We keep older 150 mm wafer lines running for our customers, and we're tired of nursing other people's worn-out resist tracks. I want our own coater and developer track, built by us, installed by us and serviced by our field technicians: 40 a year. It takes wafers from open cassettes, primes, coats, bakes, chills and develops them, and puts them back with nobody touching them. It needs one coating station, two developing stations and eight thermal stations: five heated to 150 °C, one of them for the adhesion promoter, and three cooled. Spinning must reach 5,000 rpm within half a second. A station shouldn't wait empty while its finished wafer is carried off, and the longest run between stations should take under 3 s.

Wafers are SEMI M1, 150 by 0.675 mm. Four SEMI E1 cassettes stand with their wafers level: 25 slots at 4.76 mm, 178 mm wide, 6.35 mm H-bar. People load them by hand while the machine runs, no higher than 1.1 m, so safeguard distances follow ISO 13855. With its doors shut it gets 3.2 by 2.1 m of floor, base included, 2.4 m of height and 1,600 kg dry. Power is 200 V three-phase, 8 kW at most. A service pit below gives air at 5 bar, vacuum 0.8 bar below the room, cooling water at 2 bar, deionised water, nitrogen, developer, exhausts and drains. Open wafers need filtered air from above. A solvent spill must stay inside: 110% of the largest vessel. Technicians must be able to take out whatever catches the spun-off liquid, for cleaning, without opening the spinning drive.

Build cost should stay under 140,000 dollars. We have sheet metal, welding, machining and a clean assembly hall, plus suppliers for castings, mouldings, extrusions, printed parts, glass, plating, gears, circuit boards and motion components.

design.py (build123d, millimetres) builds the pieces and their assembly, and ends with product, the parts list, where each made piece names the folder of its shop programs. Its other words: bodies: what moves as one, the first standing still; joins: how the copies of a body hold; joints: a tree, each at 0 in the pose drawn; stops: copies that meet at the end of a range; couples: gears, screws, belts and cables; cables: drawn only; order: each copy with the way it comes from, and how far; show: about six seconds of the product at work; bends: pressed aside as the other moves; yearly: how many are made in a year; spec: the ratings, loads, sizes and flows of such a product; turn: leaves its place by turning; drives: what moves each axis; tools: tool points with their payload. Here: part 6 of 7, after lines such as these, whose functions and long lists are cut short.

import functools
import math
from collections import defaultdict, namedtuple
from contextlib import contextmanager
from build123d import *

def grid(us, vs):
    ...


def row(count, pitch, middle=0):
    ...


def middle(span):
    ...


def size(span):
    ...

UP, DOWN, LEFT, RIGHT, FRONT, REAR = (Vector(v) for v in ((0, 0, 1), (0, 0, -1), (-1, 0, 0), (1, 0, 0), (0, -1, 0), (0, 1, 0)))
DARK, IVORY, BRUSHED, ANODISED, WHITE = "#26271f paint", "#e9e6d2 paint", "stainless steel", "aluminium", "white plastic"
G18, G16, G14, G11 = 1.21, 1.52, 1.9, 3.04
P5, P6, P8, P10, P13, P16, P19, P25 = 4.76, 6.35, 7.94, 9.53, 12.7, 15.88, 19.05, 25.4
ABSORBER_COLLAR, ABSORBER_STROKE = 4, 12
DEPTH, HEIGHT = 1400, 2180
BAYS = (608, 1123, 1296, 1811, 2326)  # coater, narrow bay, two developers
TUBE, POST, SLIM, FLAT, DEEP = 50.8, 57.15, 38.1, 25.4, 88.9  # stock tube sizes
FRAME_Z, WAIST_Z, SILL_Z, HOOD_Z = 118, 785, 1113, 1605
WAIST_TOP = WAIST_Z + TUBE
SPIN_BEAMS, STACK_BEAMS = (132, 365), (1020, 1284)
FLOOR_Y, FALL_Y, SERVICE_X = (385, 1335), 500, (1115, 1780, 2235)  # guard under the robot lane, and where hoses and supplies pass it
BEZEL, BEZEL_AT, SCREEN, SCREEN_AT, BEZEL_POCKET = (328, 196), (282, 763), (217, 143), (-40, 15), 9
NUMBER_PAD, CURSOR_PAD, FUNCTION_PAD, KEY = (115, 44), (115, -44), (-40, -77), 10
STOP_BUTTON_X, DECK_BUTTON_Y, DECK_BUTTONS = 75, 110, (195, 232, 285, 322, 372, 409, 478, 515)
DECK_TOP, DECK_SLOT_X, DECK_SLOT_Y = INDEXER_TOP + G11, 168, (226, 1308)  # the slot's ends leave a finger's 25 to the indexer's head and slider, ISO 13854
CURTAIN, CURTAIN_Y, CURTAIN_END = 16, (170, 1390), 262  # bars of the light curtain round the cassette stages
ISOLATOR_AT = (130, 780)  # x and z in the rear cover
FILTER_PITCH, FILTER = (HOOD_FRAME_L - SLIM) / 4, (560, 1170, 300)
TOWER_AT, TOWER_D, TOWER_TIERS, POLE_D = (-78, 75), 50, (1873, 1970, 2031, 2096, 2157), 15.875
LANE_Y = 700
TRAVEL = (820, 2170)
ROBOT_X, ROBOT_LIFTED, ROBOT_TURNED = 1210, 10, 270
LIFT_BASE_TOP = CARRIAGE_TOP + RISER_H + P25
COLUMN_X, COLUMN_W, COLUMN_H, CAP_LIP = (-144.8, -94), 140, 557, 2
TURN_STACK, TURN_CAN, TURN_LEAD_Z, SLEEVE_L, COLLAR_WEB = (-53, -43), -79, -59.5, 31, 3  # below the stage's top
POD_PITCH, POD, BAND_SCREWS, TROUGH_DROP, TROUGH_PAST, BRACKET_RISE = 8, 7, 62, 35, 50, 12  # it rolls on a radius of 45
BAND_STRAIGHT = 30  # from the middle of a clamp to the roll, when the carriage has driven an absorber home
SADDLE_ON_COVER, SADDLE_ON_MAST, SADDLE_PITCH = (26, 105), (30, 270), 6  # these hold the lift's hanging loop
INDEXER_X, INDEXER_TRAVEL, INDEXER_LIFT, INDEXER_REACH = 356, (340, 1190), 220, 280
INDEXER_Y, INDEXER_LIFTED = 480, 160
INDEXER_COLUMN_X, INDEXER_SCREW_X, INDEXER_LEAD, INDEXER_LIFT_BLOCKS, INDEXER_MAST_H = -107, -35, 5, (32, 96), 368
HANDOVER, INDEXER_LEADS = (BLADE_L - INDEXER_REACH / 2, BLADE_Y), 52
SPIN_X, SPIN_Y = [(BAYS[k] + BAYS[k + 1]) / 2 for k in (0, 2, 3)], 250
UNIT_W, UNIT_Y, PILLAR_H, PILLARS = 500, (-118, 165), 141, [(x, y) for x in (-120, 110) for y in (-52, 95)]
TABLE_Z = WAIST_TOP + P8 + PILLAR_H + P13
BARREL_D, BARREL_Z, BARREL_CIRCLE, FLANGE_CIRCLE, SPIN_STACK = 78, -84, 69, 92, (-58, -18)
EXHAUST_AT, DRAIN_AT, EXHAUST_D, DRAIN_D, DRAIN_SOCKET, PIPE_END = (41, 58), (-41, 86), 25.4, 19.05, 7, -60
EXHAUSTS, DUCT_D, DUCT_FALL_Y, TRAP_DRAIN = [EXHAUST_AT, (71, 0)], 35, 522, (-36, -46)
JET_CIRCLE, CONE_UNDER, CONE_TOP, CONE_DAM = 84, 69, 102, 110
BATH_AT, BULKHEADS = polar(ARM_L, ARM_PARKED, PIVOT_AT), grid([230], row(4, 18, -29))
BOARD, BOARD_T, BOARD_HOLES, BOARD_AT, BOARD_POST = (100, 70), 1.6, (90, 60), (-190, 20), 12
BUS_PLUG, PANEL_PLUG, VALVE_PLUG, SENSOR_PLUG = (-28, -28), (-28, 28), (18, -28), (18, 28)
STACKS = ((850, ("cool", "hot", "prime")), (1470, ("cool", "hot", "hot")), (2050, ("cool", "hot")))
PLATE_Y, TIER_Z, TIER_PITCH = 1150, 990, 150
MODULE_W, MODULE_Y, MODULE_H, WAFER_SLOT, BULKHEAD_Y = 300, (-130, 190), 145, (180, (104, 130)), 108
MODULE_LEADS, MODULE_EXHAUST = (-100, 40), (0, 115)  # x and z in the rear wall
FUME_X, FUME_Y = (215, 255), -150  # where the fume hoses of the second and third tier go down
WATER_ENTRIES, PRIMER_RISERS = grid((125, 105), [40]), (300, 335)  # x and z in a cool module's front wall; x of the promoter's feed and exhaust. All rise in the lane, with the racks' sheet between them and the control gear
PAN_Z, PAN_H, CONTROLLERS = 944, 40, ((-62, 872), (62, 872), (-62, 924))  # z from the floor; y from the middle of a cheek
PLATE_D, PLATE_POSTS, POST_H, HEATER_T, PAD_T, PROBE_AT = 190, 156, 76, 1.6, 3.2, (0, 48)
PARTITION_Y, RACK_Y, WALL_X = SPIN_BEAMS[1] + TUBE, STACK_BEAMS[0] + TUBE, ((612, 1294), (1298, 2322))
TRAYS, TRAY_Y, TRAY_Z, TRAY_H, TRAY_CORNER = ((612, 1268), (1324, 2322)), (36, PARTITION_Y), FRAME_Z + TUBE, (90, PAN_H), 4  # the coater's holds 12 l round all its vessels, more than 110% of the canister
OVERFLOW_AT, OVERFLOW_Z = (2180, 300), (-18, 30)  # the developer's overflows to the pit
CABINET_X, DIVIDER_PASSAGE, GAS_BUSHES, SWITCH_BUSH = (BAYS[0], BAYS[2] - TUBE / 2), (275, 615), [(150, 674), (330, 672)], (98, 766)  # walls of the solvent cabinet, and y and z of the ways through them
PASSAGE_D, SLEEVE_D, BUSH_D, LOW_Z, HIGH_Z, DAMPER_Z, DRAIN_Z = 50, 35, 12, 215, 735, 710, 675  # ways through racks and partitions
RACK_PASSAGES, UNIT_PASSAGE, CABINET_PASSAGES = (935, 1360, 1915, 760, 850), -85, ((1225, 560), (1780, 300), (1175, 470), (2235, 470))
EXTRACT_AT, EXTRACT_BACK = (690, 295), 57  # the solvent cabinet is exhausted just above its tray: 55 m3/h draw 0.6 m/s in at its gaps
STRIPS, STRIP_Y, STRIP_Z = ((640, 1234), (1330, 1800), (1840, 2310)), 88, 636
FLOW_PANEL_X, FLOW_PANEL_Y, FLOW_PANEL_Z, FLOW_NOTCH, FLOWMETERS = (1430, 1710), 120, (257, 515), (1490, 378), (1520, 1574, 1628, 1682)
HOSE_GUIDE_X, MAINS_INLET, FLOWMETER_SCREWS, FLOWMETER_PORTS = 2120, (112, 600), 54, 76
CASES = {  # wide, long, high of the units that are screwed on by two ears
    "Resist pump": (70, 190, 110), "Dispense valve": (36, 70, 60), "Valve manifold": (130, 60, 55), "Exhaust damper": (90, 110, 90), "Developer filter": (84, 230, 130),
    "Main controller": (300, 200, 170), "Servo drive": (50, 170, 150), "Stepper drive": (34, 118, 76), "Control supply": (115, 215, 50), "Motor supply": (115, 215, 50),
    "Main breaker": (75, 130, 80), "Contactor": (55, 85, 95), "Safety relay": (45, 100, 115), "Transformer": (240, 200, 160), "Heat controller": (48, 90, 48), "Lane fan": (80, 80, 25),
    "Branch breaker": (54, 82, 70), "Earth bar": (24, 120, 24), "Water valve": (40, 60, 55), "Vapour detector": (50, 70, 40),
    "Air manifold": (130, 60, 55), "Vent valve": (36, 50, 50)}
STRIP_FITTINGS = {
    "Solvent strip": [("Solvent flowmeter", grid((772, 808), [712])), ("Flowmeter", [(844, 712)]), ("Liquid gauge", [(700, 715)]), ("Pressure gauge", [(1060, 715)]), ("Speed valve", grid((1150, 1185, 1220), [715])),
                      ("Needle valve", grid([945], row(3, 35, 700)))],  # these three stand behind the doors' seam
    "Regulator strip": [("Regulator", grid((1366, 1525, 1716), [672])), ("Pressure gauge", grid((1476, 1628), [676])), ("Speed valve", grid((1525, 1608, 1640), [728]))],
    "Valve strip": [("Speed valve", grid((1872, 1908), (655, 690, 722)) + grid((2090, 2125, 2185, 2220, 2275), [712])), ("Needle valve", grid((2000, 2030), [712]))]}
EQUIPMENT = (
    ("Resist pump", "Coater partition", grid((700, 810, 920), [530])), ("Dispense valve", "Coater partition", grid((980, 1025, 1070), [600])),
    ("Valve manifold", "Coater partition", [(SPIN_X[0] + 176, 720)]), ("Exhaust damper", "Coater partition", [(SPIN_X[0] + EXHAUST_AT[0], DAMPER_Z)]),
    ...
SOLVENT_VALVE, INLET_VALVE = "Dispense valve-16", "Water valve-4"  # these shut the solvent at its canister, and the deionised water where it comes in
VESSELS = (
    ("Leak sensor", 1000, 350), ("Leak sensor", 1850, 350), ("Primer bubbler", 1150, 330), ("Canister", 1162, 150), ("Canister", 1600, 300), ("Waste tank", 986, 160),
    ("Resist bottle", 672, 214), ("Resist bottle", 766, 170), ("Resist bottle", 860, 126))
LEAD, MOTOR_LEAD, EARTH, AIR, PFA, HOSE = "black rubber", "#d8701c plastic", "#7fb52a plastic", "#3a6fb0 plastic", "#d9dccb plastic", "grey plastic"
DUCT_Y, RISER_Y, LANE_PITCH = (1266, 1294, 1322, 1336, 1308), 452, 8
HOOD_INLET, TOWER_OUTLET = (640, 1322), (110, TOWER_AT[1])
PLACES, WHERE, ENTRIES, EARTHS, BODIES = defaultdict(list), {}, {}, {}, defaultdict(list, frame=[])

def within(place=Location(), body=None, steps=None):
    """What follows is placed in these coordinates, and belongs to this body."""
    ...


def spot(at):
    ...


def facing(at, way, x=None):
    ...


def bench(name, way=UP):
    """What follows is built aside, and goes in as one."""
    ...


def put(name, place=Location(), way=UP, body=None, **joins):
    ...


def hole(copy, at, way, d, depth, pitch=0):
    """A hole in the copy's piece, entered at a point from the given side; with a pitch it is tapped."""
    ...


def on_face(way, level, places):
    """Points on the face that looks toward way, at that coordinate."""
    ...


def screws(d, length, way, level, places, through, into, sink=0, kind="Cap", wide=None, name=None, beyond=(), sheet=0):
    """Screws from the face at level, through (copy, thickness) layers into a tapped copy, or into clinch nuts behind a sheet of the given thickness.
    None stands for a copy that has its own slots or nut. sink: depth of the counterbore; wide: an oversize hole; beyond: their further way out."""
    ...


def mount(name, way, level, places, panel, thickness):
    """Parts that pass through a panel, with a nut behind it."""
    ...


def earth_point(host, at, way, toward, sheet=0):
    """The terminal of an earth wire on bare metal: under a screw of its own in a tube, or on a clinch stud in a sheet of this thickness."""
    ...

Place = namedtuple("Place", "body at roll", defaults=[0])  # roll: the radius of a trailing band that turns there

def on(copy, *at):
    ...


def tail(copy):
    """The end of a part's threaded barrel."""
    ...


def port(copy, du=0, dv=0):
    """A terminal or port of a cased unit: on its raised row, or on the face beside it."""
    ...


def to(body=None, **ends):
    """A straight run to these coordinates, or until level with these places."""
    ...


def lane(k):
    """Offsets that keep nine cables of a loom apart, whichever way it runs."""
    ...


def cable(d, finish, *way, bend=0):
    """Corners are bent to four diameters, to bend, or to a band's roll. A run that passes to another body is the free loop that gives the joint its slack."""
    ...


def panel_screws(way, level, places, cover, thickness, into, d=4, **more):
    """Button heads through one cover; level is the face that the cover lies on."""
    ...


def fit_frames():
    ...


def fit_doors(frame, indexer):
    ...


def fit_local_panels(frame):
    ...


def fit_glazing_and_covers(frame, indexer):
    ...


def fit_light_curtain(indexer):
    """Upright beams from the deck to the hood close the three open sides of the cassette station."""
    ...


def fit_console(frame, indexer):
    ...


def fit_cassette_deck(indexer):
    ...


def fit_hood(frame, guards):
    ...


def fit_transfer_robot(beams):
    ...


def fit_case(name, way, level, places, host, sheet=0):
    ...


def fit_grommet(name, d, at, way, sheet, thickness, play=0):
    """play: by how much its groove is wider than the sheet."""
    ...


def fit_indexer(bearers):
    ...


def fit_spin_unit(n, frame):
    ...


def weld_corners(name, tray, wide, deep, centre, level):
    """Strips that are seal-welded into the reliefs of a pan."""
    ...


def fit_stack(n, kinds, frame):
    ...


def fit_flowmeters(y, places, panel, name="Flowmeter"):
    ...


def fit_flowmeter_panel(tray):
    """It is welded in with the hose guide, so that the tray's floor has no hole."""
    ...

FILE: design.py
def fit_cabinets(frame):
    walls, floor, drains = {}, TRAY_Z + G14, [(x + DRAIN_AT[0], DRAIN_Z) for x in SPIN_X[1:]]
    for x in SPIN_X:
        fit_grommet("Grommet", PASSAGE_D, Vector(x + EXHAUST_AT[0], DUCT_FALL_Y, FRAME_Z), UP, frame["floor"], G14, G11 - G14)
    for at in [(x + TRAP_DRAIN[0] + EXHAUST_AT[0], FALL_Y) for x in SPIN_X[1:]] + [(STACKS[0][0] + PRIMER_RISERS[1], PLATE_Y + FUME_Y)]:
        fit_grommet("Small grommet", BUSH_D, Vector(*at, FRAME_Z), UP, frame["floor"], G14)
    for sheet, x in (("end wall", CABINET_X[0] + G16), ("divider", CABINET_X[1])):
        for name, d, places in (("Small grommet", BUSH_D, GAS_BUSHES + [SWITCH_BUSH]), ("Medium grommet", SLEEVE_D, [DIVIDER_PASSAGE])):
            for at in on_face(RIGHT, x, places):
                fit_grommet(name, d, at, RIGHT, frame[sheet], G16)
    for x in [x for x, _ in drains] + list(SERVICE_X):
        fit_grommet("Medium grommet", SLEEVE_D, Vector(x, FALL_Y, FRAME_Z), UP, frame["floor"], G14)
    for x in (x + beside for x, kinds in STACKS for beside in FUME_X[:len(kinds) - 1]):
        fit_grommet("Medium grommet", SLEEVE_D, Vector(x, PLATE_Y + FUME_Y, FRAME_Z), UP, frame["floor"], G14)
    for names, y, passages, rails in ((("Coater partition", "Developer partition"), PARTITION_Y, [(x + UNIT_PASSAGE, HIGH_Z) for x in SPIN_X] + drains + list(CABINET_PASSAGES), ("Cabinet bottom rail", "Rear spin beam")),
                                      (("Power rack", "Drive rack"), RACK_Y, grid(RACK_PASSAGES, [LOW_Z]), ("Rack bottom rail", "Front stack beam"))):
        for name, span in zip(names, WALL_X):
            walls[name] = put(name, (0, y, 0), [REAR * 10, UP * 1500])
            for z, rail in zip((FRAME_Z, WAIST_Z), rails):
                screws(6, 10, REAR, y + G11, grid(row(2, size(span) - 80, middle(span)), [z + TUBE / 2 + 3]), [(walls[name], G11)], frame[rail], kind="Button", wide=8)
            for at in on_face(REAR, y + G11, [(x, z) for x, z in passages if span[0] < x < span[1]]):
                fit_grommet("Grommet", PASSAGE_D, at, REAR, walls[name], G11)
    earth_point(walls["Drive rack"], (WALL_X[1][0] + 70, RACK_Y + G11, 330), REAR, UP, G11)
    for name, host, places in EQUIPMENT:
        rack = "rack" in host
        fit_case(name, REAR if rack else FRONT, RACK_Y + G11 if rack else PARTITION_Y, places, walls[host], G11)
    with within(facing((EXTRACT_AT[0], PARTITION_Y + G11, EXTRACT_AT[1]), REAR)):
        hole(walls["Coater partition"], Vector(), UP, PASSAGE_D, G11)
        hole(frame["floor"], Vector(0, EXTRACT_AT[1] - FRAME_Z, EXTRACT_BACK), FRONT, PASSAGE_D + 2, G14)
        panel_screws(UP, 0, grid(row(2, 76), [0]), put("Cabinet exhaust", way=[FRONT * 80, UP * 20, FRONT * 300]), 2, walls["Coater partition"], sheet=G11)
    trays = []
    for name, corner, span, high in zip(("Coater", "Developer"), ("Tray corner", "Pan corner"), TRAYS, TRAY_H):
        with bench(name.lower() + " tray", [UP * (2 - OVERFLOW_Z[0]), FRONT * 420] if name == "Developer" else FRONT * 420):
            centre = middle(span), middle(TRAY_Y)
            trays.append(put(name + " tray", (*centre, TRAY_Z)))
            weld_corners(corner, trays[-1], size(span), size(TRAY_Y), centre, TRAY_Z)
            if name == "Developer":
                hole(trays[-1], Vector(*OVERFLOW_AT, floor), UP, DRAIN_D + 0.2, G14)
                put("Overflow pipe", (*OVERFLOW_AT, TRAY_Z), weld=trays[-1])
                fit_flowmeter_panel(trays[-1])
        panel_screws(FRONT, PARTITION_Y, grid(row(2, size(span) - 100, middle(span)), [TRAY_Z + high - 6]), trays[-1], G14, walls[name + " partition"], 3,  # above what it holds
                     beyond=[FRONT * 40, UP * 20, FRONT * 420] if name == "Coater" else ())
    for name, x, y in VESSELS:
        put(name, (x, y, floor), [UP * (TRAY_H[x > BAYS[2]] + 2), *[RIGHT * 280] * (FLOW_PANEL_X[0] < x < FLOW_PANEL_X[1]), FRONT * 420], rests=trays[x > BAYS[2]])
    for name, span in zip(("Solvent strip", "Regulator strip", "Valve strip"), STRIPS):
        with bench(name.lower(), [DOWN * 5, FRONT * 200]):
            panel = put(name, (span[0], STRIP_Y, WAIST_Z))
            for fitting, places in STRIP_FITTINGS[name]:
                if fitting in ("Flowmeter", "Solvent flowmeter"):
                    fit_flowmeters(STRIP_Y, places, panel, fitting)
                else:
                    mount(fitting, FRONT, STRIP_Y, places, panel, G14)
        panel_screws(DOWN, WAIST_Z, grid(row(2, size(span) - 60, middle(span)), [SPIN_BEAMS[0] + TUBE / 2]), panel, G14, frame["Front spin beam"], beyond=[DOWN * 150, FRONT * 200])


# ---- Wiring and plumbing ----
def from_rack(start, passage, k):
    """From a terminal along the duct behind the racks to a passage; the next run goes through it."""
    dx, dy, dz = lane(k)
    return start, to(y=DUCT_Y[passage] + dy), to(z=LOW_Z + dz), to(x=RACK_PASSAGES[passage] + dx)


def to_cabinet(start, passage, n, k):
    """From a terminal on the racks to the passage of the first or the second cabinet; the next run goes through it."""
    (x, z), (dx, dy, dz) = CABINET_PASSAGES[n], lane(k)
    return *from_rack(start, passage, k), to(y=RISER_Y + 25 + dy), to(x=x + dx), to(z=z + dz)


def jumper(d, start, end, y, z=None, finish=LEAD):
    cable(d, finish, start, to(y=y), to(z=z or end), to(x=end), to(z=end), end)


def earth(host):
    return on(EARTHS[host], 14, 0, 2.6)


def meter(n, outlet, name="Flowmeter"):
    return on(f"{name}-{n}", 0, row(2, FLOWMETER_PORTS)[outlet], -14)


def loop_through(buttons):
    for near, far in zip(buttons, buttons[1:]):
        cable(3, LEAD, near, to(z=near.at.Z - 14), to(x=far), far)


def plug(n, at):
    return on(f"Unit board-{n}", *at, BOARD_T)


def wire_racks():
    breaker, controller = port("Main breaker-1", -8), port("Main controller-1", 66)
    line, load = (on("Main switch-1", u, 45, -78) for u in row(2, 2 * (ISOLATOR_AT[0] - MAINS_INLET[0])))
    cable(18, LEAD, Place("frame", Vector(MAINS_INLET[0], DEPTH + 105, P5)), to(z=MAINS_INLET[1]), to(y=line), line)
    cable(18, LEAD, load, to(z=680), to(y=1268, z=560), to(z=372), to(x=breaker), breaker)
    jumper(7, port("Main breaker-1", 12, 10), port("Contactor-1", -8, -14), 1215, 310)
    jumper(7, port("Contactor-1", 8, -14), port("Contactor-2", -8, -14), 1205)
    jumper(7, port("Contactor-2", 8, -14), port("Branch breaker-3", -8), 1225, 500)
    jumper(7, port("Branch breaker-3", 8), port("Transformer-1", -50, -10), 1290, 480)
    jumper(7, port("Contactor-2", 0, 4), port("Branch breaker-2", 0, -22), 1180, 490)
    for n in (1, 2):  # coil and mirror contact
        jumper(5, port("Safety relay-1", -9, 6 * n - 15), port(f"Contactor-{n}", 0, -6), 1246 - 8 * n)
    jumper(7, port("Main breaker-1", 5, 14), port("Branch breaker-1", 0, -22), 1185, 480)
    jumper(6, port("Branch breaker-1", 0, 7), port("Control supply-1", -15), 1168, 680)
    jumper(6, port("Transformer-1", -30, 10), port("Motor supply-1", -15), 1258, 590)
    jumper(4, port("Control supply-1", 0, -15), port("Safety relay-1", 0, 9), 1208)
    jumper(6, port("Control supply-1", 15), controller, 1268, 750)
    jumper(4, port("Safety relay-1", 3, 9), port("Main controller-1", 72, 8), 1280, 742)  # the valves' 24 V
    servos, steppers = [f"Servo drive-{n}" for n in range(1, 7)], [f"Stepper drive-{n}" for n in range(1, 9)]
    jumper(7, port("Transformer-1", 45, 10), port(servos[0], -6, 12), 1256, 470)
    jumper(6, port("Motor supply-1", 15), port(steppers[0], -4, 8), 1175)
    jumper(4, port("Main controller-1", -68, 20), port(servos[-1], 6), 1258, 450)
    jumper(4, port("Main controller-1", -60, 20), port(steppers[-1], 4), 1258)
    for drives, du, dv, y in ((servos, 6, 12, 1246), (steppers, 4, 8, 1175)):  # supply and bus are looped from drive to drive
        for near, far in zip(drives, drives[1:]):
            jumper(6, port(near, du, dv), port(far, -du, dv), y)
            jumper(4, port(near, du), port(far, -du), y)
    for k, group in enumerate((servos[:3], steppers[3:6], servos[3:], steppers[:3] + steppers[6:])):  # safe torque off, two channels: the spin units, then the robots
        jumper(4, port("Safety relay-1", 9, 6 * k - 9), port(group[0], 0, -5), 1284 + 6 * k, 490 + 6 * k)
        for near, far in zip(group, group[1:]):
            jumper(4, port(near, 0, -5), port(far, 0, -5), (1252, 1184, 1252, 1192)[k])
    jumper(5, breaker, port("Earth bar-1", 0, 12), 1240, 440, EARTH)  # the earth core of the mains cable
    for k, host in enumerate(host for host in EARTHS if not host.startswith(("Module", "Hood"))):
        end, ahead = earth(host), on(EARTHS[host], 50, 0, 12)
        cable(4, EARTH, port("Earth bar-1", 0, 6 - 4 * k), to(y=1250), to(z=190), to(x=ahead), to(z=ahead), ahead, end)


def trailing(first, pod):
    """One pod of a band: through its fixed clamp, along the trough, up round the roll and back through its moving clamp. The roll goes half as far as the carriage."""
    fixed, moving, v = f"Cable clamp-{first}", f"Cable clamp-{first + 1}", row(6, POD_PITCH)[pod]
    furthest = size(TRAVEL if first == 1 else INDEXER_TRAVEL) / 2 + ABSORBER_STROKE
    along, _, rise = (WHERE[fixed].inverse() * WHERE[moving]).position
    tip = (along - furthest) / 2 - BAND_STRAIGHT - rise / 2
    roll = [on(clamp, u, v, POD / 2)._replace(roll=rise / 2) for clamp, u in ((fixed, tip), (moving, tip - along))]
    return [on(fixed, 10 if pod in (0, 5) else TROUGH_PAST + 40, v, POD / 2), *roll, on(moving, 10 if pod in (0, 5) else 54 + 6 * pod, v, POD / 2)]


def in_saddle(n, k, v):
    return on(f"Cable saddle-{n}", SADDLE_PITCH * (k - 2), v, 2.5)


def wire_transfer_robot():
    motor, fan = on("Travel motor-1", 0, 5, -168), on("Lane fan-1", 0, -40, 12)
    cable(7, MOTOR_LEAD, *from_rack(port("Servo drive-4", 0, -12), 2, 2), to(y=900), to(x=motor), to(z=motor), motor)
    cable(3, LEAD, *from_rack(port("Main controller-1", -50), 2, 0), to(y=780), to(x=fan), to(z=fan), fan)
    for n, k, passage, dx in ((1, 8, 0, -20), (2, 1, 2, 20)):
        sensor = tail(f"Home sensor-{n}")
        cable(3, LEAD, *from_rack(port("Main controller-1", 8 * n - 50), passage, k), to(y=965), to(z=290), to(x=sensor.at.X + dx), to(z=378), to(y=sensor), to(z=sensor), sensor)
    for first, pod in grid((1, 3), (0, 5)):  # the support chains of both bands
        cable(POD, LEAD, *trailing(first, pod))
    end = on("Lift motor-1", 7, 0, -143)
    cable(3, LEAD, tail("Home sensor-3"), to(z=LIFT_BASE_TOP + COLUMN_H + 26), to(x=ROBOT_X - 150), to(z=LIFT_BASE_TOP + 40), to(y=LANE_Y - 84), to(x=ROBOT_X + 52), to(y=end), to(z=end), end)
    for k, source in enumerate(("Servo drive-5", "Servo drive-6", "Stepper drive-7", "Stepper drive-8")):
        side, band = 2 * k - 5, trailing(1, k + 1)
        way = [*from_rack(port(source, 0, -10), 2, (3, 4, 5, 8)[k]), to(y=band[0]), to(x=band[0]), *band, to(z=LIFT_BASE_TOP + 12 + 6 * k), to(y=LANE_Y + 110), to(x=ROBOT_X + 56, y=LANE_Y + 80), to(y=LANE_Y + 34 + 6 * k)]
        if k == 0:
            end = on("Lift motor-1", 0, 0, -146)
            cable(5, MOTOR_LEAD, *way, to(z=end.at.Z + 25), to(x=end, y=end), end)
            continue
        way += [to(z=900), in_saddle(2, k, 60), in_saddle(2, k, -60), in_saddle(1, k, -40), to(z=850)]  # hangs in a loop under the covers
        if k == 1:
            end = on("Turn stator-1", 27, 0, TURN_LEAD_Z)
            cable(5, MOTOR_LEAD, *way, to(x=ROBOT_X + 58, y=LANE_Y, z=900), to(z=end), end)
            continue
        head, end = "Head plate-1", on(f"Small stepper-{k - 1}", 7, 0, -57)
        cable(5, LEAD, *way, to(x=ROBOT_X + 3 * side, y=LANE_Y, z=900), to(z=960), on(head, 0, 3 * side, -30), on(head, 0, 3 * side, 20),  # twists in the hollow shaft
              on(head, -170, 3 * side, 20), to(z=end), end)


def wire_guards():
    switches = [on(f"Door switch-{n}", 0, 14, -7) for n in (4, 3, 2, 1, 6, 5)]
    for chain in (switches[:4], switches[4:]):
        for near, far in zip(chain, chain[1:]):
            bush = [to(x=STRIPS[1][0] - 10), to(x=CABINET_X[1] + 20, y=SWITCH_BUSH[0]), to(x=CABINET_X[1] - 14), to(x=STRIPS[0][1] + 10, y=84)] * (far.at.X < CABINET_X[1] < near.at.X)
            cable(4, LEAD, near, to(y=85.4, z=near.at.Z - 12), *bush, to(x=far), far)
    cable(4, LEAD, switches[3], to(y=85.4, z=switches[3].at.Z - 12), to(x=636), to(x=624, y=SWITCH_BUSH[0]), to(x=580), to(z=400), to(y=1312), to(x=2100), port("Main controller-1", -20, 12))
    cable(4, LEAD, port("Safety relay-1", 3, -9), to(y=1256), to(z=410), to(x=100), to(y=110), to(x=switches[-1]), to(z=switches[-1]), switches[-1])
    to_top = lambda k: (port("Safety relay-1", 6 * k - 3, 5), to(y=1262 + 6 * k), to(z=440), to(x=614), to(z=1556 - 6 * k))
    windows = [on(f"Door switch-{n}", 0, 14, -7) for n in range(7, 11)]
    cable(4, LEAD, *to_top(0), to(y=170), to(x=windows[0], z=windows[0]), windows[0])
    for near, far in zip(windows, windows[1:]):
        jumper(4, near, far, 140)
    end = on("Door switch-11", 0, 14, -7)
    cable(4, LEAD, windows[-1], to(y=end), end)
    for n, clear in ((1, DECK_TOP + 30), (2, HOOD_Z - 32)):  # emitters below and receivers above, each four in series
        for m, y, inward in ((n, CURTAIN_Y[0], 1), (n + 2, CURTAIN_Y[1], -1), (n + 4, CURTAIN_Y[1], -1)):
            end = on(f"Side light curtain-{n}", 5, y + 24 * inward - middle(CURTAIN_Y), CURTAIN * (n == 1))
            cable(3, LEAD, on(f"End light curtain-{m}", 40, inward * CURTAIN / 2, CURTAIN / 2), to(y=end), to(x=end, z=clear), end)
    low, high = (on(f"End light curtain-{n}", 200, CURTAIN / 2, CURTAIN / 2) for n in (1, 2))
    cable(3, LEAD, port("Safety relay-1", -3, -5), to(y=1250), to(z=430), to(x=low), to(y=DECK_SLOT_Y[0] + 8), to(z=low), low)
    cable(3, LEAD, *to_top(1), to(y=230), to(x=high), to(z=high), high)

def wire_indexer():
    motor, lift, slot_x = on("Indexer motor-1", 0, 0, -136), on("Indexer lift motor-1", 0, 0, -116), INDEXER_X + INDEXER_SCREW_X
    cable(6, LEAD, *from_rack(port("Stepper drive-1", 0, -10), 0, 0), to(y=960), to(x=motor), to(y=motor), motor)

    def loop(pod, y):
        """Along the band, and round the column to the carriage's front."""
        band = trailing(3, pod)
        return to(y=y), to(x=band[0]), to(y=band[0]), *band, to(z=625), to(x=slot_x + 46 + 8 * pod), to(y=INDEXER_Y - INDEXER_LEADS)

    cable(6, LEAD, *from_rack(port("Stepper drive-2", 0, -10), 0, 3), *loop(1, 970), to(x=slot_x), to(z=385), to(y=lift), lift)
    rise = (to(z=690), to("indexer mast", x=slot_x + 14, y=INDEXER_Y - 66, z=900), to(z=1010))
    reach = on("Small stepper-6", 7, 0, -57)
    for k, pins in enumerate(on("Pin cylinder-9", 0, 14.5, z) for z in (10, 34)):
        cable(4, AIR, *from_rack(port("Air manifold-2", 28, 4 * k), 0, 7), to(y=1030), to(y=1010, z=LOW_Z + 16 + 4 * k), *loop(2 + k, 990), rise[0], to("indexer mast", x=slot_x + 10 + 4 * k, z=900), to(z=pins), to(x=pins), pins)
    cable(3, LEAD, on("Pin cylinder-9", -6, 14.5, 22), to(y=INDEXER_Y - 56), to(x=reach.at.X - 30), to(z=reach), to(y=reach), reach)  # the reed switches share the cable of the reach
    cable(3, LEAD, tail("Home sensor-8"), to(z=520), to(x=slot_x), to(z=lift.at.Z - 12), to(y=lift), lift)
    cable(7, LEAD, *from_rack(port("Stepper drive-3", 0, -10), 0, 6), *loop(4, 980), *rise, to(y=INDEXER_Y - 108, z=1080), to(x=380, z=1200), to(z=1370), to(x=415, z=1410), to(x=450), to(x=480, z=1370), to(z=reach), to(y=reach), reach)
    for n, dy in ((6, 20), (7, -20)):
        sensor = tail(f"Home sensor-{n}")
        cable(3, LEAD, port("Main controller-1", 6 * n - 60, 20), to(y=1338), to(z=400 + 5 * n), to(x=170 + 5 * n), to(y=sensor.at.Y - 30), to(z=575), to(y=sensor.at.Y + dy), to(x=sensor), to(z=sensor), sensor)
    trunk = lambda k: (port("Main controller-1", 6 * k, -20), to(y=1330 + lane(k)[1]), to(z=330 + lane(k)[2]), to(x=84 + lane(k)[0]))
    for k, at in enumerate((SCREEN_AT, NUMBER_PAD, CURSOR_PAD, FUNCTION_PAD)):
        end, sensor = on("Console plate-1", *at, 0), tail(f"Presence sensor-{k + 4}")
        cable(5, LEAD, *trunk(k), to(y=95 + 6 * k), to(z=end), to(x=end), end)
        cable(3, LEAD, *trunk(k + 4), to(y=sensor), to(z=880), to(x=sensor), sensor)
    buttons = [tail(f"Deck button-{n}") for n in range(10, 18)]
    loop_through(buttons)
    for y, end in ((200, buttons[0]), (190, buttons[-1])):
        cable(3, LEAD, *trunk(8), to(y=y), to(z=900), to(x=end), to(y=end), end)
    for n, du in ((1, -3), (2, 3)):
        stop = on(f"Emergency stop-{n}", 0, 0, -47)
        cable(5, LEAD, port("Safety relay-1", du), to(y=1232 + 8 * n), to(z=420), to(x=STOP_BUTTON_X), *([to(y=stop)] if n == 1 else [to(z=stop), to(y=1320), to(x=stop)]), stop)


def wire_hood():
    rise = lambda dx, dy, dz: (to(x=HOOD_INLET[0] - 6 + dx), to(z=970 + dz), to(x=HOOD_INLET[0] + dx, y=HOOD_INLET[1] + dy))
    for k in range(4):
        (dx, dy, dz), end = lane(k), on(f"Fan filter unit-{k + 1}", 0, FILTER[1] / 2, 150 + 10 * k)
        cable(6, LEAD, port("Branch breaker-1", -10 + 7 * k), to(y=1176 + 8 * k), *rise(dx, dy, dz), to(z=end), to(x=end), end)
    end = earth("Hood floor-1")
    cable(4, EARTH, port("Earth bar-1", 4, 12), to(y=1215), to(z=755), to(x=HOOD_INLET[0] - 22), to(z=990), to(y=end), to(z=end), end)
    cable(6, LEAD, port("Main controller-1", 56, 18), to(y=1276), to(z=765), to(x=900), to(x=800, y=1250), *rise(*lane(4)), to(z=1910), to(x=60), to(y=TOWER_OUTLET[1]), to(x=TOWER_OUTLET[0], z=1800), to(z=1506),
          to(x=20, z=1532), to(x=TOWER_AT[0], z=1522), to(z=TOWER_TIERS[0] + 30))


def wire_spin_unit(n):
    """About the spindle's axis, from the floor."""
    manifold, base = f"Valve manifold-{n}", WAIST_TOP + P8
    feed = lambda start, k, passage=n > 1: (start, to(y=DUCT_Y[passage] + lane(k)[1] - SPIN_Y), to(z=LOW_Z + lane(k)[2]), to(x=RACK_PASSAGES[passage] + lane(k)[0] - SPIN_X[n - 1]),
                                            to(y=RISER_Y + lane(k)[1] - SPIN_Y), to(x=UNIT_PASSAGE + lane(k)[0]), to(z=HIGH_Z + lane(k)[2]))
    lanes = ((1, 2, 4, 5), (0, 1, 2, 3), (4, 5, 6, 7))[n - 1]
    for k, (name, z) in enumerate((("Spindle stator", SPIN_STACK[0] - 13), ("Spindle encoder", -113))):
        end = on(f"{name}-{n}", 0, 24, z)
        cable(5, (MOTOR_LEAD, LEAD)[k], *feed(port(f"Servo drive-{n}", 10 * k - 5, -12), lanes[k]), to(y=40 - 8 * k), to(x=0), to(z=790), to(y=66 - 8 * k, z=base), to(z=end), end)
    end = on(f"Small stepper-{n + 2}", -7, 0, -57)
    cable(5, LEAD, *feed(port(f"Stepper drive-{n + 3}", 0, -10), lanes[2]), to(y=-24), to(x=76), to(z=base + 20), to(x=142), to(z=base + 45), to(f"nozzle lift {n}", y=end, z=base + 110), to(z=end), end)
    end = plug(n, BUS_PLUG)
    cable(5, LEAD, *feed(port("Main controller-1", 8 * n - 20), lanes[3]), to(y=-8), to(x=-70, z=800), to(z=base + 60), to(x=end), end)
    end = port(manifold, -24)
    cable(4, LEAD, plug(n, VALVE_PLUG), to(z=base + 45), to(x=-110, y=-20), to(x=-60), to(z=670), to(x=end), to(z=end), end)
    end = port(manifold, -12)
    cable(6, PFA, on(f"Tube fitting-{n}", 0, 0, 16), to(z=end), to(x=end), end)  # vacuum
    for du, end in ((0, on(f"Guided cylinder-{2 * n - 1}", -18, 0, 12)), (6, on(f"Guided cylinder-{2 * n - 1}", -18, -8, 62))):
        cable(4, AIR, port(manifold, du), to(y=end), to(z=770), to(x=60), to(z=end), end)
    for du, end in ((12, on(f"Guided cylinder-{2 * n}", -18, 8, 12)), (18, on(f"Guided cylinder-{2 * n}", -18, 14, 45))):
        cable(4, AIR, port(manifold, du), to(y=end), to(x=-55), to(z=base + 100), to(x=-200), to(z=end), end)
    inputs = plug(n, PANEL_PLUG)
    end = on(f"Guided cylinder-{2 * n}", -18, 30, 30)  # reed switches
    cable(3, LEAD, plug(n, (SENSOR_PLUG[0] - 6, SENSOR_PLUG[1])), to(z=base + 80), to(x=-200, y=end), to(z=end), end)
    end = on(f"Guided cylinder-{2 * n - 1}", -18, -18, 40)
    cable(3, LEAD, plug(n, (SENSOR_PLUG[0] + 6, SENSOR_PLUG[1])), to(z=base + 30), to(x=-145), to(y=-75), to(x=135, z=end), to(y=end), end)
    end = on(f"Vacuum switch-{n}", 0, -6, -22)
    cable(4, PFA, port(manifold, -12, 5), to(y=-28), to(z=760), to(x=-30), to(z=base + 16), to(y=-160), to(x=end), to(z=end), end)
    end = port(f"Exhaust damper-{n}")  # flow switch
    cable(3, LEAD, inputs, to(z=base + 38), to(x=-76), to(z=end), to(y=30), to(x=end), end)
    for name, source in (("Vacuum switch", inputs), ("Panel meter", plug(n, BUS_PLUG))):
        for m in (m for m, place in enumerate(PLACES[name], 1) if abs(place.position.X - SPIN_X[n - 1]) < UNIT_W / 2):
            end = on(f"{name}-{m}", 0, 0, -22)
            cable(3, LEAD, source, to(z=base + 72), to(y=-170), to(x=end), to(z=end), end)
    keys = sorted((tail(f"Panel button-{m}") for m, place in enumerate(PLACES["Panel button"], 1) if abs(place.position.X - SPIN_X[n - 1]) < UNIT_W / 2), key=lambda key: (key.at.X, key.at.Z))
    cable(6, LEAD, *feed(port("Main controller-1", 8 * n - 76, -10), (0, 8, 2)[n - 1], 3), to(y=-30), to(x=-45, z=790), to(z=base + 30), to(y=-190), to(x=keys[0]), to(z=keys[0]), keys[0])  # a core for each button
    for near, far in zip(keys, keys[1:]):
        cable(3, LEAD, near, to(y=-218), to(x=far, z=far), far)
    sill = [tail(f"Deck button-{3 * n - k}") for k in range(3)]
    cable(3, LEAD, keys[-1], to(y=-175), to(z=1040), to(x=sill[0]), to(y=sill[0], z=1070), sill[0])
    loop_through(sill)
    for k, at in enumerate(BULKHEADS[:3], 1):
        valve = k if n == 1 else 3 * n - 2 + k // 3  # a developer has two nozzles on one valve, and one for water
        start, end = port(f"Dispense valve-{valve}", 0, -5), on(f"Liquid fitting-{5 * n + k - 3}", 0, 0, 14)
        cable(6.35, PFA, start, to(y=at[1]), to(x=at[0]), to(z=1320 if n > 1 else 1300), to(x=end, y=end), to(end.body, z=1255), end, bend=55)
    for k, side in enumerate((1, -1)):
        start = [port("Dispense valve-12", 0, -5), to(y=55), to(z=688), to(y=10 * side)] if n == 1 else [port(f"Dispense valve-{3 * n}", 0, -5), to(y=10 * side)]
        cable(3, PFA, *start, to(x=side * FLANGE_CIRCLE / 2), to(y=0), to(z=TABLE_Z + 22), to(x=side * JET_CIRCLE / 2, z=TABLE_Z + 42), on(f"Rinse fitting-{2 * n - 1 + k}", 0, 0, 14))
    if n == 1:
        end = on("Edge rinse needle-1", 0, 0, 0)
        cable(3, PFA, port("Dispense valve-10", 0, -5), to(y=BULKHEADS[3][1]), to(x=BULKHEADS[3][0]), to(z=1300), to(x=end, y=end), to(end.body, z=1255), end, bend=55)
    end = on(f"Drain union-{n}", -DRAIN_D / 2 - 4, 0, 0)
    cable(6.35, PFA, on(f"Liquid fitting-{5 * n - 3}", 0, 0, 14), to(z=TABLE_Z + 22), to(y=-150), to(z=TABLE_Z - 40), to(x=-80), to(y=end, z=end), end)  # the overflow of the parking bath
    start = [port("Dispense valve-13", 0, -5), to(y=-34), to(z=690)] if n == 1 else [tail(f"Needle valve-{n + 6}"), to(y=-34), to(z=755)]  # solvent before each lot; a trickle of water
    end = on(f"Liquid fitting-{5 * n - 4}", 0, 0, 14)
    cable(6.35, PFA, *start, to(x=12), to(z=base + 32), to(y=-140), to(x=70), to(z=TABLE_Z + 20), to(x=end, y=end), end)
    pipes, damper, (_, long, high) = [on(f"Exhaust pipe-{m}", 0, 0, PIPE_END) for m in (2 * n - 1, 2 * n)], f"Exhaust damper-{n}", CASES["Exhaust damper"]
    partition, back = ("Coater partition-1", "Developer partition-1")[n > 1], PARTITION_Y + G11 - SPIN_Y
    cable(25, HOSE, pipes[0], to(z=WAIST_TOP), on(damper, 0, long / 2, 68))
    end = on(damper, EXHAUSTS[1][0] - EXHAUST_AT[0], 20, high - 8)
    cable(25, HOSE, pipes[1], to(z=end), end)
    hole(partition, Vector(EXHAUST_AT[0], back, DAMPER_Z), REAR, DUCT_D + 7, G11)
    cable(DUCT_D, HOSE, on(damper, 0, 0, 0), to(y=DUCT_FALL_Y - SPIN_Y), to(z=0))  # to the pit
    if n == 1:  # the trap drains through a dip tube, which the waste seals against the suction
        end = on("Waste tank-1", -16, 0, 10)
        cable(6, PFA, on(damper, *TRAP_DRAIN, high - 8), to(y=50), to(y=20, z=590), to(x=end, y=end, z=560), end)
    else:  # it ends under water in the pit's drain
        hole(partition, Vector(EXHAUST_AT[0] + TRAP_DRAIN[0], back, DAMPER_Z + TRAP_DRAIN[1]), REAR, BUSH_D, G11)
        cable(6, PFA, on(damper, *TRAP_DRAIN, 0), to(y=FALL_Y - SPIN_Y), to(z=0))
    tank = on("Waste tank-1", 0, 0, 300)  # solvent is collected; developer and water run to the pit
    cable(19, PFA, on(f"Drain pipe-{n}", 0, 0, PIPE_END), *([to(z=DRAIN_Z), to(y=FALL_Y - SPIN_Y), to(z=0)] if n > 1 else [to(z=DRAIN_Z), to(x=tank, y=tank, z=620), tank]))


def wire_stack(n, kinds, first):
    """About the plates' axis, from the floor; first: the number of its lowest module."""
    rear, level, (leads, above) = DUCT_Y[0] - PLATE_Y, 690 + 8 * n, MODULE_LEADS
    bus, valves, manifold = plug(n + 3, BUS_PLUG), plug(n + 3, VALVE_PLUG), f"Air manifold-{1 + (n > 1)}"
    cable(5, LEAD, port("Main controller-1", 20 + 8 * n, 18), to(y=rear), to(z=level), to(x=95), to(y=bus), to(z=bus), bus)
    cable(4, LEAD, port(f"Air manifold-{n}", -30, -5), to(y=-4), to(z=level), to(x=110), to(z=780), to(y=valves, z=830), to(z=valves), valves)
    end = on(f"Leak sensor-{n + 2}", 0, 20, 6)
    cable(3, LEAD, port("Main controller-1", 20 + 8 * n, 10), to(y=rear + 8), to(z=level), to(x=end), to(z=900), to(y=MODULE_Y[1] + 20), to(z=PAN_Z + PAN_H + 3), to(y=170), to(y=148, z=end), end)
    for k, kind in enumerate(kinds):
        m, z = first + k, TIER_Z + k * TIER_PITCH + above
        controller, (dx, dy, dz) = f"Heat controller-{m}", lane(m)
        rise = lambda du, dv: (to(x=leads + du), to(z=900 + 16 * k + dv), to(y=MODULE_Y[1] + 20 + 14 * k + dv), to(z=z + dv))
        inward = lambda du, dv, at: (port(controller, at), to(x=-220), to(y=MODULE_Y[1] + 24 + du), to(z=z + dv), to(x=leads + du))
        end = port(controller, 9, 8)
        cable(6, LEAD, port("Branch breaker-2", dx, dz), to(y=50 + dy), to(z=530 + dz), to(x=-228), to(z=750 + 8 * k), to(y=end), to(z=end), end)
        stud = earth(f"Module tray-{m}")
        cable(3, EARTH, *inward(-8, 4, 9), to(y=stud), to(x=-80, z=stud), stud)  # the earth core of that lead
        end = port(controller, 6, -8)
        cable(3, LEAD, bus, to(x=60 - 6 * k), to(z=810 - 6 * k), to(x=-216), to(y=end), to(z=end), end)
        for dv, height, place in ((4, 10, (-8, -3.5)), (0, 36, (0, 0))):
            end = on(f"Pin cylinder-{m}", -14.5, 0, height)
            cable(4, PFA, port(manifold, 6 * m - 26, dv), to(y=4 + 5 * m), to(z=734 - dv), to(x=-196 - dv), to(y=70 - 6 * k), *rise(*place), to(y=end), to(z=end), end)
        end = on(f"Pin cylinder-{m}", -14.5, 6, 30)  # reed switches
        cable(3, LEAD, plug(n + 3, SENSOR_PLUG if k else PANEL_PLUG), to(x=80 - 6 * k), to(y=84 + 3 * k), *rise(6, 5), to(y=end), to(z=end), end)
        end = on(f"Plate probe-{m}", 0, 0, 8)
        cable(3, LEAD, *inward(0, 8, 3), to(y=end), to(x=end), end)
        if kind == "cool":
            continue
        heater, cutout = f"Foil heater-{m - n}", f"Thermal cutout-{m - n}"
        cable(19, PFA, on(f"Fume elbow-{m - n}", 40, 0, 20), to(x=FUME_X[k - 1]), to(z=900), to(y=FUME_Y), to(z=60), to(x=FUME_X[k - 1] - 50, z=0))  # to the pit: 2 l/s draw 0.3 m/s in at the wafer slot and the corners
        if kind == "prime":
            plumb_primer(manifold, rise)
        end = on(cutout, 0, 0, 16)
        cable(2, WHITE, *inward(5, 0, -3), to(y=end), to(x=end), end)
        cable(2, WHITE, on(cutout, -8, 0, 14), to(x=-106), to(z=on(heater, 0, 0, HEATER_T / 2)), to(x=-88))
        cable(2, WHITE, *inward(0, -5, -9), to(y=40), to(x=-110, y=0), to(z=on(heater, 0, 0, HEATER_T / 2)), to(x=-90))


def plumb_cool_plates():
    """Tempered water from the pit, and back. Valves and joints stand over the developer's tray or inside a module; the tubes between them are unbroken, and pass under the robot's bed."""
    x, z = CABINET_PASSAGES[3]
    for side in (0, 1):
        inlets = [port(f"Water valve-{n}", -8, 14 * side - 7) for n in (1, 2, 3)]
        cable(8, AIR, Place("frame", Vector(x + 10 * side - 5, FALL_Y, 0)), to(z=z - 15), to(y=285 + 10 * side), to(x=inlets[0]), to(z=inlets[0]), inlets[0])
        for start, end in zip(inlets, inlets[1:]):
            jumper(6, start, end, 335, finish=AIR)
    for n, ((stack, _), fittings) in enumerate(zip(STACKS, ((4, 5), (8, 9), (10, 11))), 1):
        end = port(f"Water valve-{n}", 0, -36)
        cable(3, LEAD, *to_cabinet(port("Main controller-1", 20 + 8 * n, 2), 2, 3, n + 5), to(y=345), to(z=end), to(x=end), end)
        for side, fitting in enumerate(fittings):
            (dx, dy, dz), end = lane(2 * n - 2 + side), on(f"Tube fitting-{fitting}", 0, 0, 16)
            cable(6, AIR, port(f"Water valve-{n}", 8, 14 * side - 7), to(y=315 + dy), to(x=x + dx, z=z + dz), to(y=RISER_Y + dy), to(z=LOW_Z - 25 + dz), to(y=PLATE_Y + FUME_Y - 60 + dy),
                  to(x=stack + WATER_ENTRIES[side][0]), to(y=PLATE_Y + FUME_Y - 8), to(z=TIER_Z + WATER_ENTRIES[side][1]), to(y=end.at.Y + 24 - 24 * side), to(x=end, y=end), end)


def plumb_primer(manifold, rise):
    """Over the top of its stack: vapour or purge gas in, exhaust out, and the cylinder's air and reed switches."""
    (x, height), top = CABINET_PASSAGES[0], HOOD_Z - 70
    inlet, outlet = (on(f"Tube fitting-{n}", 0, 0, 16) for n in (6, 7))
    down = lambda end, y: (to(z=top), to(y=y), to(x=end), to(y=-30), to(end.body, x=end, y=end, z=top - 20), end)
    cable(9.5, PFA, on("Primer bubbler-1", 20, 0, 170), to(z=height - 6), to(x=x + 14 - STACKS[0][0]), to(y=RISER_Y + 17 - PLATE_Y), to(z=LOW_Z + 20), to(x=PRIMER_RISERS[0]), to(y=FUME_Y),
          *down(inlet, FUME_Y + 60))  # double-walled: a tube of 6 in a sleeve that is open to the exhausted cabinet
    cable(6, PFA, Place("frame", Vector(spot((PRIMER_RISERS[1], FUME_Y, 0)))), *down(outlet, FUME_Y + 80))  # to the solvent exhaust
    for k, z in enumerate((8, 44)):
        end = on("Cover cylinder-1", 0, 14.5, z)
        cable(4, PFA, port(manifold, -2, 4 * k), to(y=28), to(z=742 + 4 * k), to(x=-196), to(y=50), *rise(40 + 6 * k, 0)[:3], to(z=end), to(x=end), end)
    end = on("Cover cylinder-1", -8, 14.5, 26)
    cable(3, LEAD, port("Main controller-1", 20, 10), to(y=124), to(z=684), *rise(54, 0)[:3], to(z=end), to(x=end), end)


def plumb_services():
    """Air, vacuum and nitrogen from the pit, the pilot air of the valves and pumps, and the cabinets' sensors."""
    (near, high), (far, low) = CABINET_PASSAGES[:2]
    for k, x in enumerate(row(2, 12, SERVICE_X[0])):  # air and vacuum are slung under the base, then looped from manifold to manifold
        (dx, _, dz), inlets = lane(k), [port(f"Valve manifold-{n}", 24 + 6 * k, 5 - 10 * k) for n in (1, 2, 3)]
        cable(8, PFA, Place("frame", Vector(x + 115, 10 + 15 * k, 8)), to(x=x + 70, z=20), to(x=x, y=110 + 15 * k, z=85), to(y=FALL_Y), to(z=400), to(x=near + dx, z=480), to(z=high + dz), to(y=300 - 10 * k), to(z=inlets[0]), to(x=inlets[0]), inlets[0])
        for start, end in zip(inlets, inlets[1:]):
            jumper(8, start, end, DIVIDER_PASSAGE[0] + 5 - 10 * k, DIVIDER_PASSAGE[1], AIR)
    end = port("Valve manifold-2", 24, 5)
    cable(8, AIR, *to_cabinet(port("Air manifold-1", 30, -5), 2, 1, 6), to(y=320), to(z=end), to(x=end), end)
    jumper(8, port("Air manifold-1", 30, -5), port("Air manifold-2", 30, -5), 1200, 560, AIR)
    for k, number in enumerate((1, 2, 3, 4, 5, 6, 15, 16, 17)):  # these set how fast each valve shuts; the other eight on the valve strip are spare
        start, needle, end = port(f"Valve manifold-{k // 3 + 1}", 6 * (k % 3) - 6, -5), tail(f"Speed valve-{number}"), port(f"Dispense valve-{k + 1}", 6)
        jumper(4, start, needle, 200 + 6 * (k % 3), finish=AIR)
        jumper(4, needle, end, 180 + 6 * (k % 3), finish=AIR)
    jumper(8, port("Air manifold-1", 30, -5), port("Air manifold-3", 30, -5), 1215, 660, AIR)
    pilot = lambda n: port(f"Dispense valve-{n}", 6)
    for n, passage, cabinet, k, end in ((3, 3, 0, 3, pilot(10)), (1, 3, 0, 4, pilot(11)), (3, 4, 2, 0, pilot(12)), (3, 4, 2, 1, pilot(13)), (1, 4, 2, 5, pilot(14)), (3, 4, 1, 8, pilot(15)),
                                        (3, 4, 1, 7, on("Developer filter-1", 0, 92, 130)), (3, 3, 0, 5, port(SOLVENT_VALVE, 6))):
        cable(4, AIR, *to_cabinet(port(f"Air manifold-{n}", 4 * k - 6, 4), passage, cabinet, k), to(y=330 - 10 * k), to(z=end), to(x=end), end)
    gas, (dx, _, dz) = [tail(f"Regulator-{n}") for n in (3, 2, 1)], lane(3)
    cable(6, AIR, Place("frame", Vector(far + dx, FALL_Y, 0)), to(z=low + dz), to(y=230), to(z=gas[0]), to(x=gas[0]), gas[0])
    for start, end in (*zip(gas, gas[1:]), (gas[0], tail("Pressure gauge-3")), (gas[2], tail("Pressure gauge-2")), (gas[1], meter(6, 0)), (meter(6, 1), tail("Pressure gauge-1")), (meter(6, 1), port("Dispense valve-11", 0, 5))):
        jumper(4, start, end, 150, finish=AIR)
    jumper(4, port("Dispense valve-11", 0, 5), port("Dispense valve-14", 0, 5), 270, finish=AIR)
    jumper(4, gas[0], port("Vent valve-2", 0, -5), 335, finish=AIR)
    end = port("Vent valve-1", 0, 5)
    cable(4, AIR, gas[2], to(y=GAS_BUSHES[1][0]), to(x=CABINET_X[1] - 25), to(x=end, z=end), end)
    cable(4, PFA, port("Vent valve-1", 7), to(y=312), to(z=375), to(x=EXTRACT_AT[0] - 10), to(z=EXTRACT_AT[1]), to(y=PARTITION_Y + 30))  # the solvent canister vents into the exhaust
    for start, end in ((port("Vent valve-2", 0, 5), on("Canister-2", 25, 0, 340)), (port("Vent valve-1", 0, -5), on("Canister-1", 25, 0, 340)), (port("Dispense valve-11", 0, -5), on("Primer bubbler-1", 0, 0, 10))):
        cable(4, AIR, start, to(y=end), to(z=545), to(x=end), end)
    end = on("Primer bubbler-1", 20, 0, 170)  # nitrogen past the bubbler purges the chamber before it opens
    cable(4, AIR, port("Dispense valve-14", 0, -5), to(y=end), to(x=end), end)
    cable(6, PFA, on("Waste tank-1", 0, 16, 320), to(z=545), to(y=320), to(z=EXTRACT_AT[1]), to(x=EXTRACT_AT[0]), to(y=PARTITION_Y + 30))  # the tank's vent
    for passage, n, k, end in ((3, 0, 6, on("Waste tank-1", 40, 60, 300)), (3, 0, 7, on("Leak sensor-1", 0, 0, 16)), (3, 1, 1, on("Leak sensor-2", 0, 0, 16))):
        cable(3, LEAD, *to_cabinet(port("Main controller-1", 4 * k - 76, -20), passage, n, k), to(y=end), to(x=end), end)
    for n, k in ((0, 2), (1, 4)):
        end = on(f"Canister-{n + 1}", 0, 25, 340)
        cable(3, LEAD, *to_cabinet(port("Main controller-1", 4 * k - 76, -14), 4, n, k), to(y=end), to(z=552), to(x=end), end)
    end = port("Vapour detector-1")
    cable(3, LEAD, *to_cabinet(port("Main controller-1", -52, -14), 4, 2, 3), to(y=392), to(z=385), to(x=1060), to(y=340), to(x=end), to(z=end), end)
    for passage, n, k, end in ((4, 0, 8, port("Vent valve-1", -7)), (2, 1, 0, port("Vent valve-2", -7)), (2, 1, 5, port(INLET_VALVE, 8))):
        cable(3, LEAD, *to_cabinet(port("Main controller-1", 4 * k - 36, -14), passage, n, k), to(y=345), to(z=end), to(x=end), end)
    end = on("Cabinet exhaust-1", 0, 0, EXTRACT_BACK + 30)
    cable(3, LEAD, *from_rack(port("Main controller-1", -44, -14), 4, 6), to(y=528), to(x=end), to(z=end), end)


def plumb_coater():
    for k in (1, 2, 3):  # a pump strokes on the pilot air that opens its valve
        pump, valve = f"Resist pump-{k}", f"Dispense valve-{k}"
        cable(6.35, PFA, on(f"Resist bottle-{k}", 0, 0, 10), to(z=port(pump)), to(y=285), to(x=port(pump)), port(pump))
        jumper(6.35, port(pump, 10, -16), port(valve, 0, 5), 280, 510 + 8 * k, PFA)
        jumper(4, port(valve, 6), port(pump, -10, -16), 292, 535 + 5 * k, AIR)
    end, throttles = port(SOLVENT_VALVE, 0, 5), [tail(f"Needle valve-{n}") for n in (5, 6, 7)]
    cable(6.35, PFA, on("Canister-1", 0, 0, 10), to(z=end), end)
    for start, end in zip([port(SOLVENT_VALVE, 0, -5), *throttles], [*throttles, tail("Liquid gauge-3")]):
        jumper(4, start, end, 128, finish=PFA)
    for k, (start, valve) in enumerate(zip(throttles, (10, 12, 13)), 1):  # edge rinse 15, back rinse 40 and parking bath 30 ml/min: needle valve, flowmeter of a rinse, dispense valve
        if k < 3:
            jumper(4, start, meter(k, 0, "Solvent flowmeter"), 130 + 6 * k, finish=PFA)
            start = meter(k, 1, "Solvent flowmeter")
        end = port(f"Dispense valve-{valve}", 0, 5)
        cable(4, PFA, start, to(y=200 + 6 * k), to(z=560 + 6 * k), to(x=end), to(y=320), to(z=end), end)


def plumb_developers():
    pump, (_, long, high), (x, z), (dx, _, dz) = "Developer filter-1", CASES["Developer filter"], CABINET_PASSAGES[1], lane(2)
    inlet, regulators = on(pump, 0, -long / 2, high - 42), [tail(f"Liquid regulator-{n}") for n in (1, 2, 3, 4)]
    fill, end = port("Dispense valve-15", 0, 5), on("Canister-2", -25, 0, 340)  # this canister stays in place, and is topped up from the plant's developer line
    cable(6.35, PFA, Place("frame", Vector(x, FALL_Y + 8, 0)), to(z=z - 14), to(y=375), to(z=500), to(y=310, z=fill), to(x=fill), fill)
    cable(6.35, PFA, port("Dispense valve-15", 0, -5), to(y=end), to(x=end), end)
    cable(9.5, PFA, on("Canister-2", 0, 0, 10), to(z=560), to(x=1750), to(z=330), to(x=1900, z=205), to(x=inlet, y=inlet), inlet)
    for k, end in enumerate(regulators[::2]):
        cable(8, PFA, on(pump, -42, long / 2 - 20, 110 - 28 * k), to(x=1990 - 24 * k), to(y=185 + 12 * k, z=330), to(x=1880, z=215 + 15 * k), to(x=end), to(z=end), end, bend=45)
    end = port(INLET_VALVE, -3, 6)  # the first joint of the deionised water is at this valve
    cable(8, PFA, Place("frame", Vector(x + dx, FALL_Y, 0)), to(z=z + dz), to(y=385), to(x=end, y=325, z=400), to(z=end), end)
    cable(8, PFA, port(INLET_VALVE, -3, -6), to(y=185), to(z=regulators[3]), to(x=regulators[3]), regulators[3])
    cable(19, PFA, on("Overflow pipe-1", 0, 0, OVERFLOW_Z[0]), to(z=0))  # to the drain in the pit
    jumper(8, regulators[3], regulators[1], 175, 260, PFA)
    jumper(6.35, regulators[1], meter(1, 0), 185, 310, PFA)
    for k, valve in enumerate((4, 5, 7, 8)):  # developer and water for each unit: regulator, needle valve, flowmeter, dispense valve
        needle = tail(f"Needle valve-{k + 1}")
        jumper(6.35, regulators[k], needle, 172, finish=PFA)
        jumper(6.35, needle, meter(k + 2, 0), 162, finish=PFA)
        jumper(6.35, meter(k + 2, 1), port(f"Dispense valve-{valve}", 0, 5), 160 + 8 * k, 540 + 7 * k, PFA)
    for k, valve in enumerate((6, 9)):  # back rinse
        jumper(4, meter(1, 1), port(f"Dispense valve-{valve}", 0, 5), 150, 525 + 5 * k, PFA)
        jumper(4, tail(f"Needle valve-{2 * k + 1}"), tail(f"Liquid gauge-{k + 1}"), 150, finish=PFA)
        jumper(4, meter(1, 0), tail(f"Needle valve-{k + 8}"), 142, 600 + 5 * k, PFA)  # parking baths


process_frame, indexer_frame = fit_frames()
fit_cabinets(process_frame)
fit_transfer_robot(process_frame["bed beams"])
for number, spindle_x in enumerate(SPIN_X, 1):
    with within(Pos(spindle_x, SPIN_Y, TABLE_Z)):
        fit_spin_unit(number, process_frame)
for number, (stack_x, tiers) in enumerate(STACKS, 1):
    with within(Pos(stack_x, PLATE_Y, 0)):
        fit_stack(number, tiers, process_frame)
fit_console(process_frame, indexer_frame)
fit_indexer(indexer_frame["bearers"])
fit_local_panels(process_frame)
fit_hood(process_frame, fit_cassette_deck(indexer_frame))
fit_doors(process_frame, indexer_frame)
fit_glazing_and_covers(process_frame, indexer_frame)
fit_light_curtain(indexer_frame)
wire_racks()
wire_transfer_robot()
wire_indexer()
wire_guards()
wire_hood()
plumb_services()
plumb_coater()
plumb_developers()
plumb_cool_plates()
for number, (spindle_x, (stack_x, tiers)) in enumerate(zip(SPIN_X, STACKS), 1):
    with within(Pos(spindle_x, SPIN_Y, 0)):
        wire_spin_unit(number)
    with within(Pos(stack_x, PLATE_Y, 0)):
        wire_stack(number, tiers, 3 * number - 2)
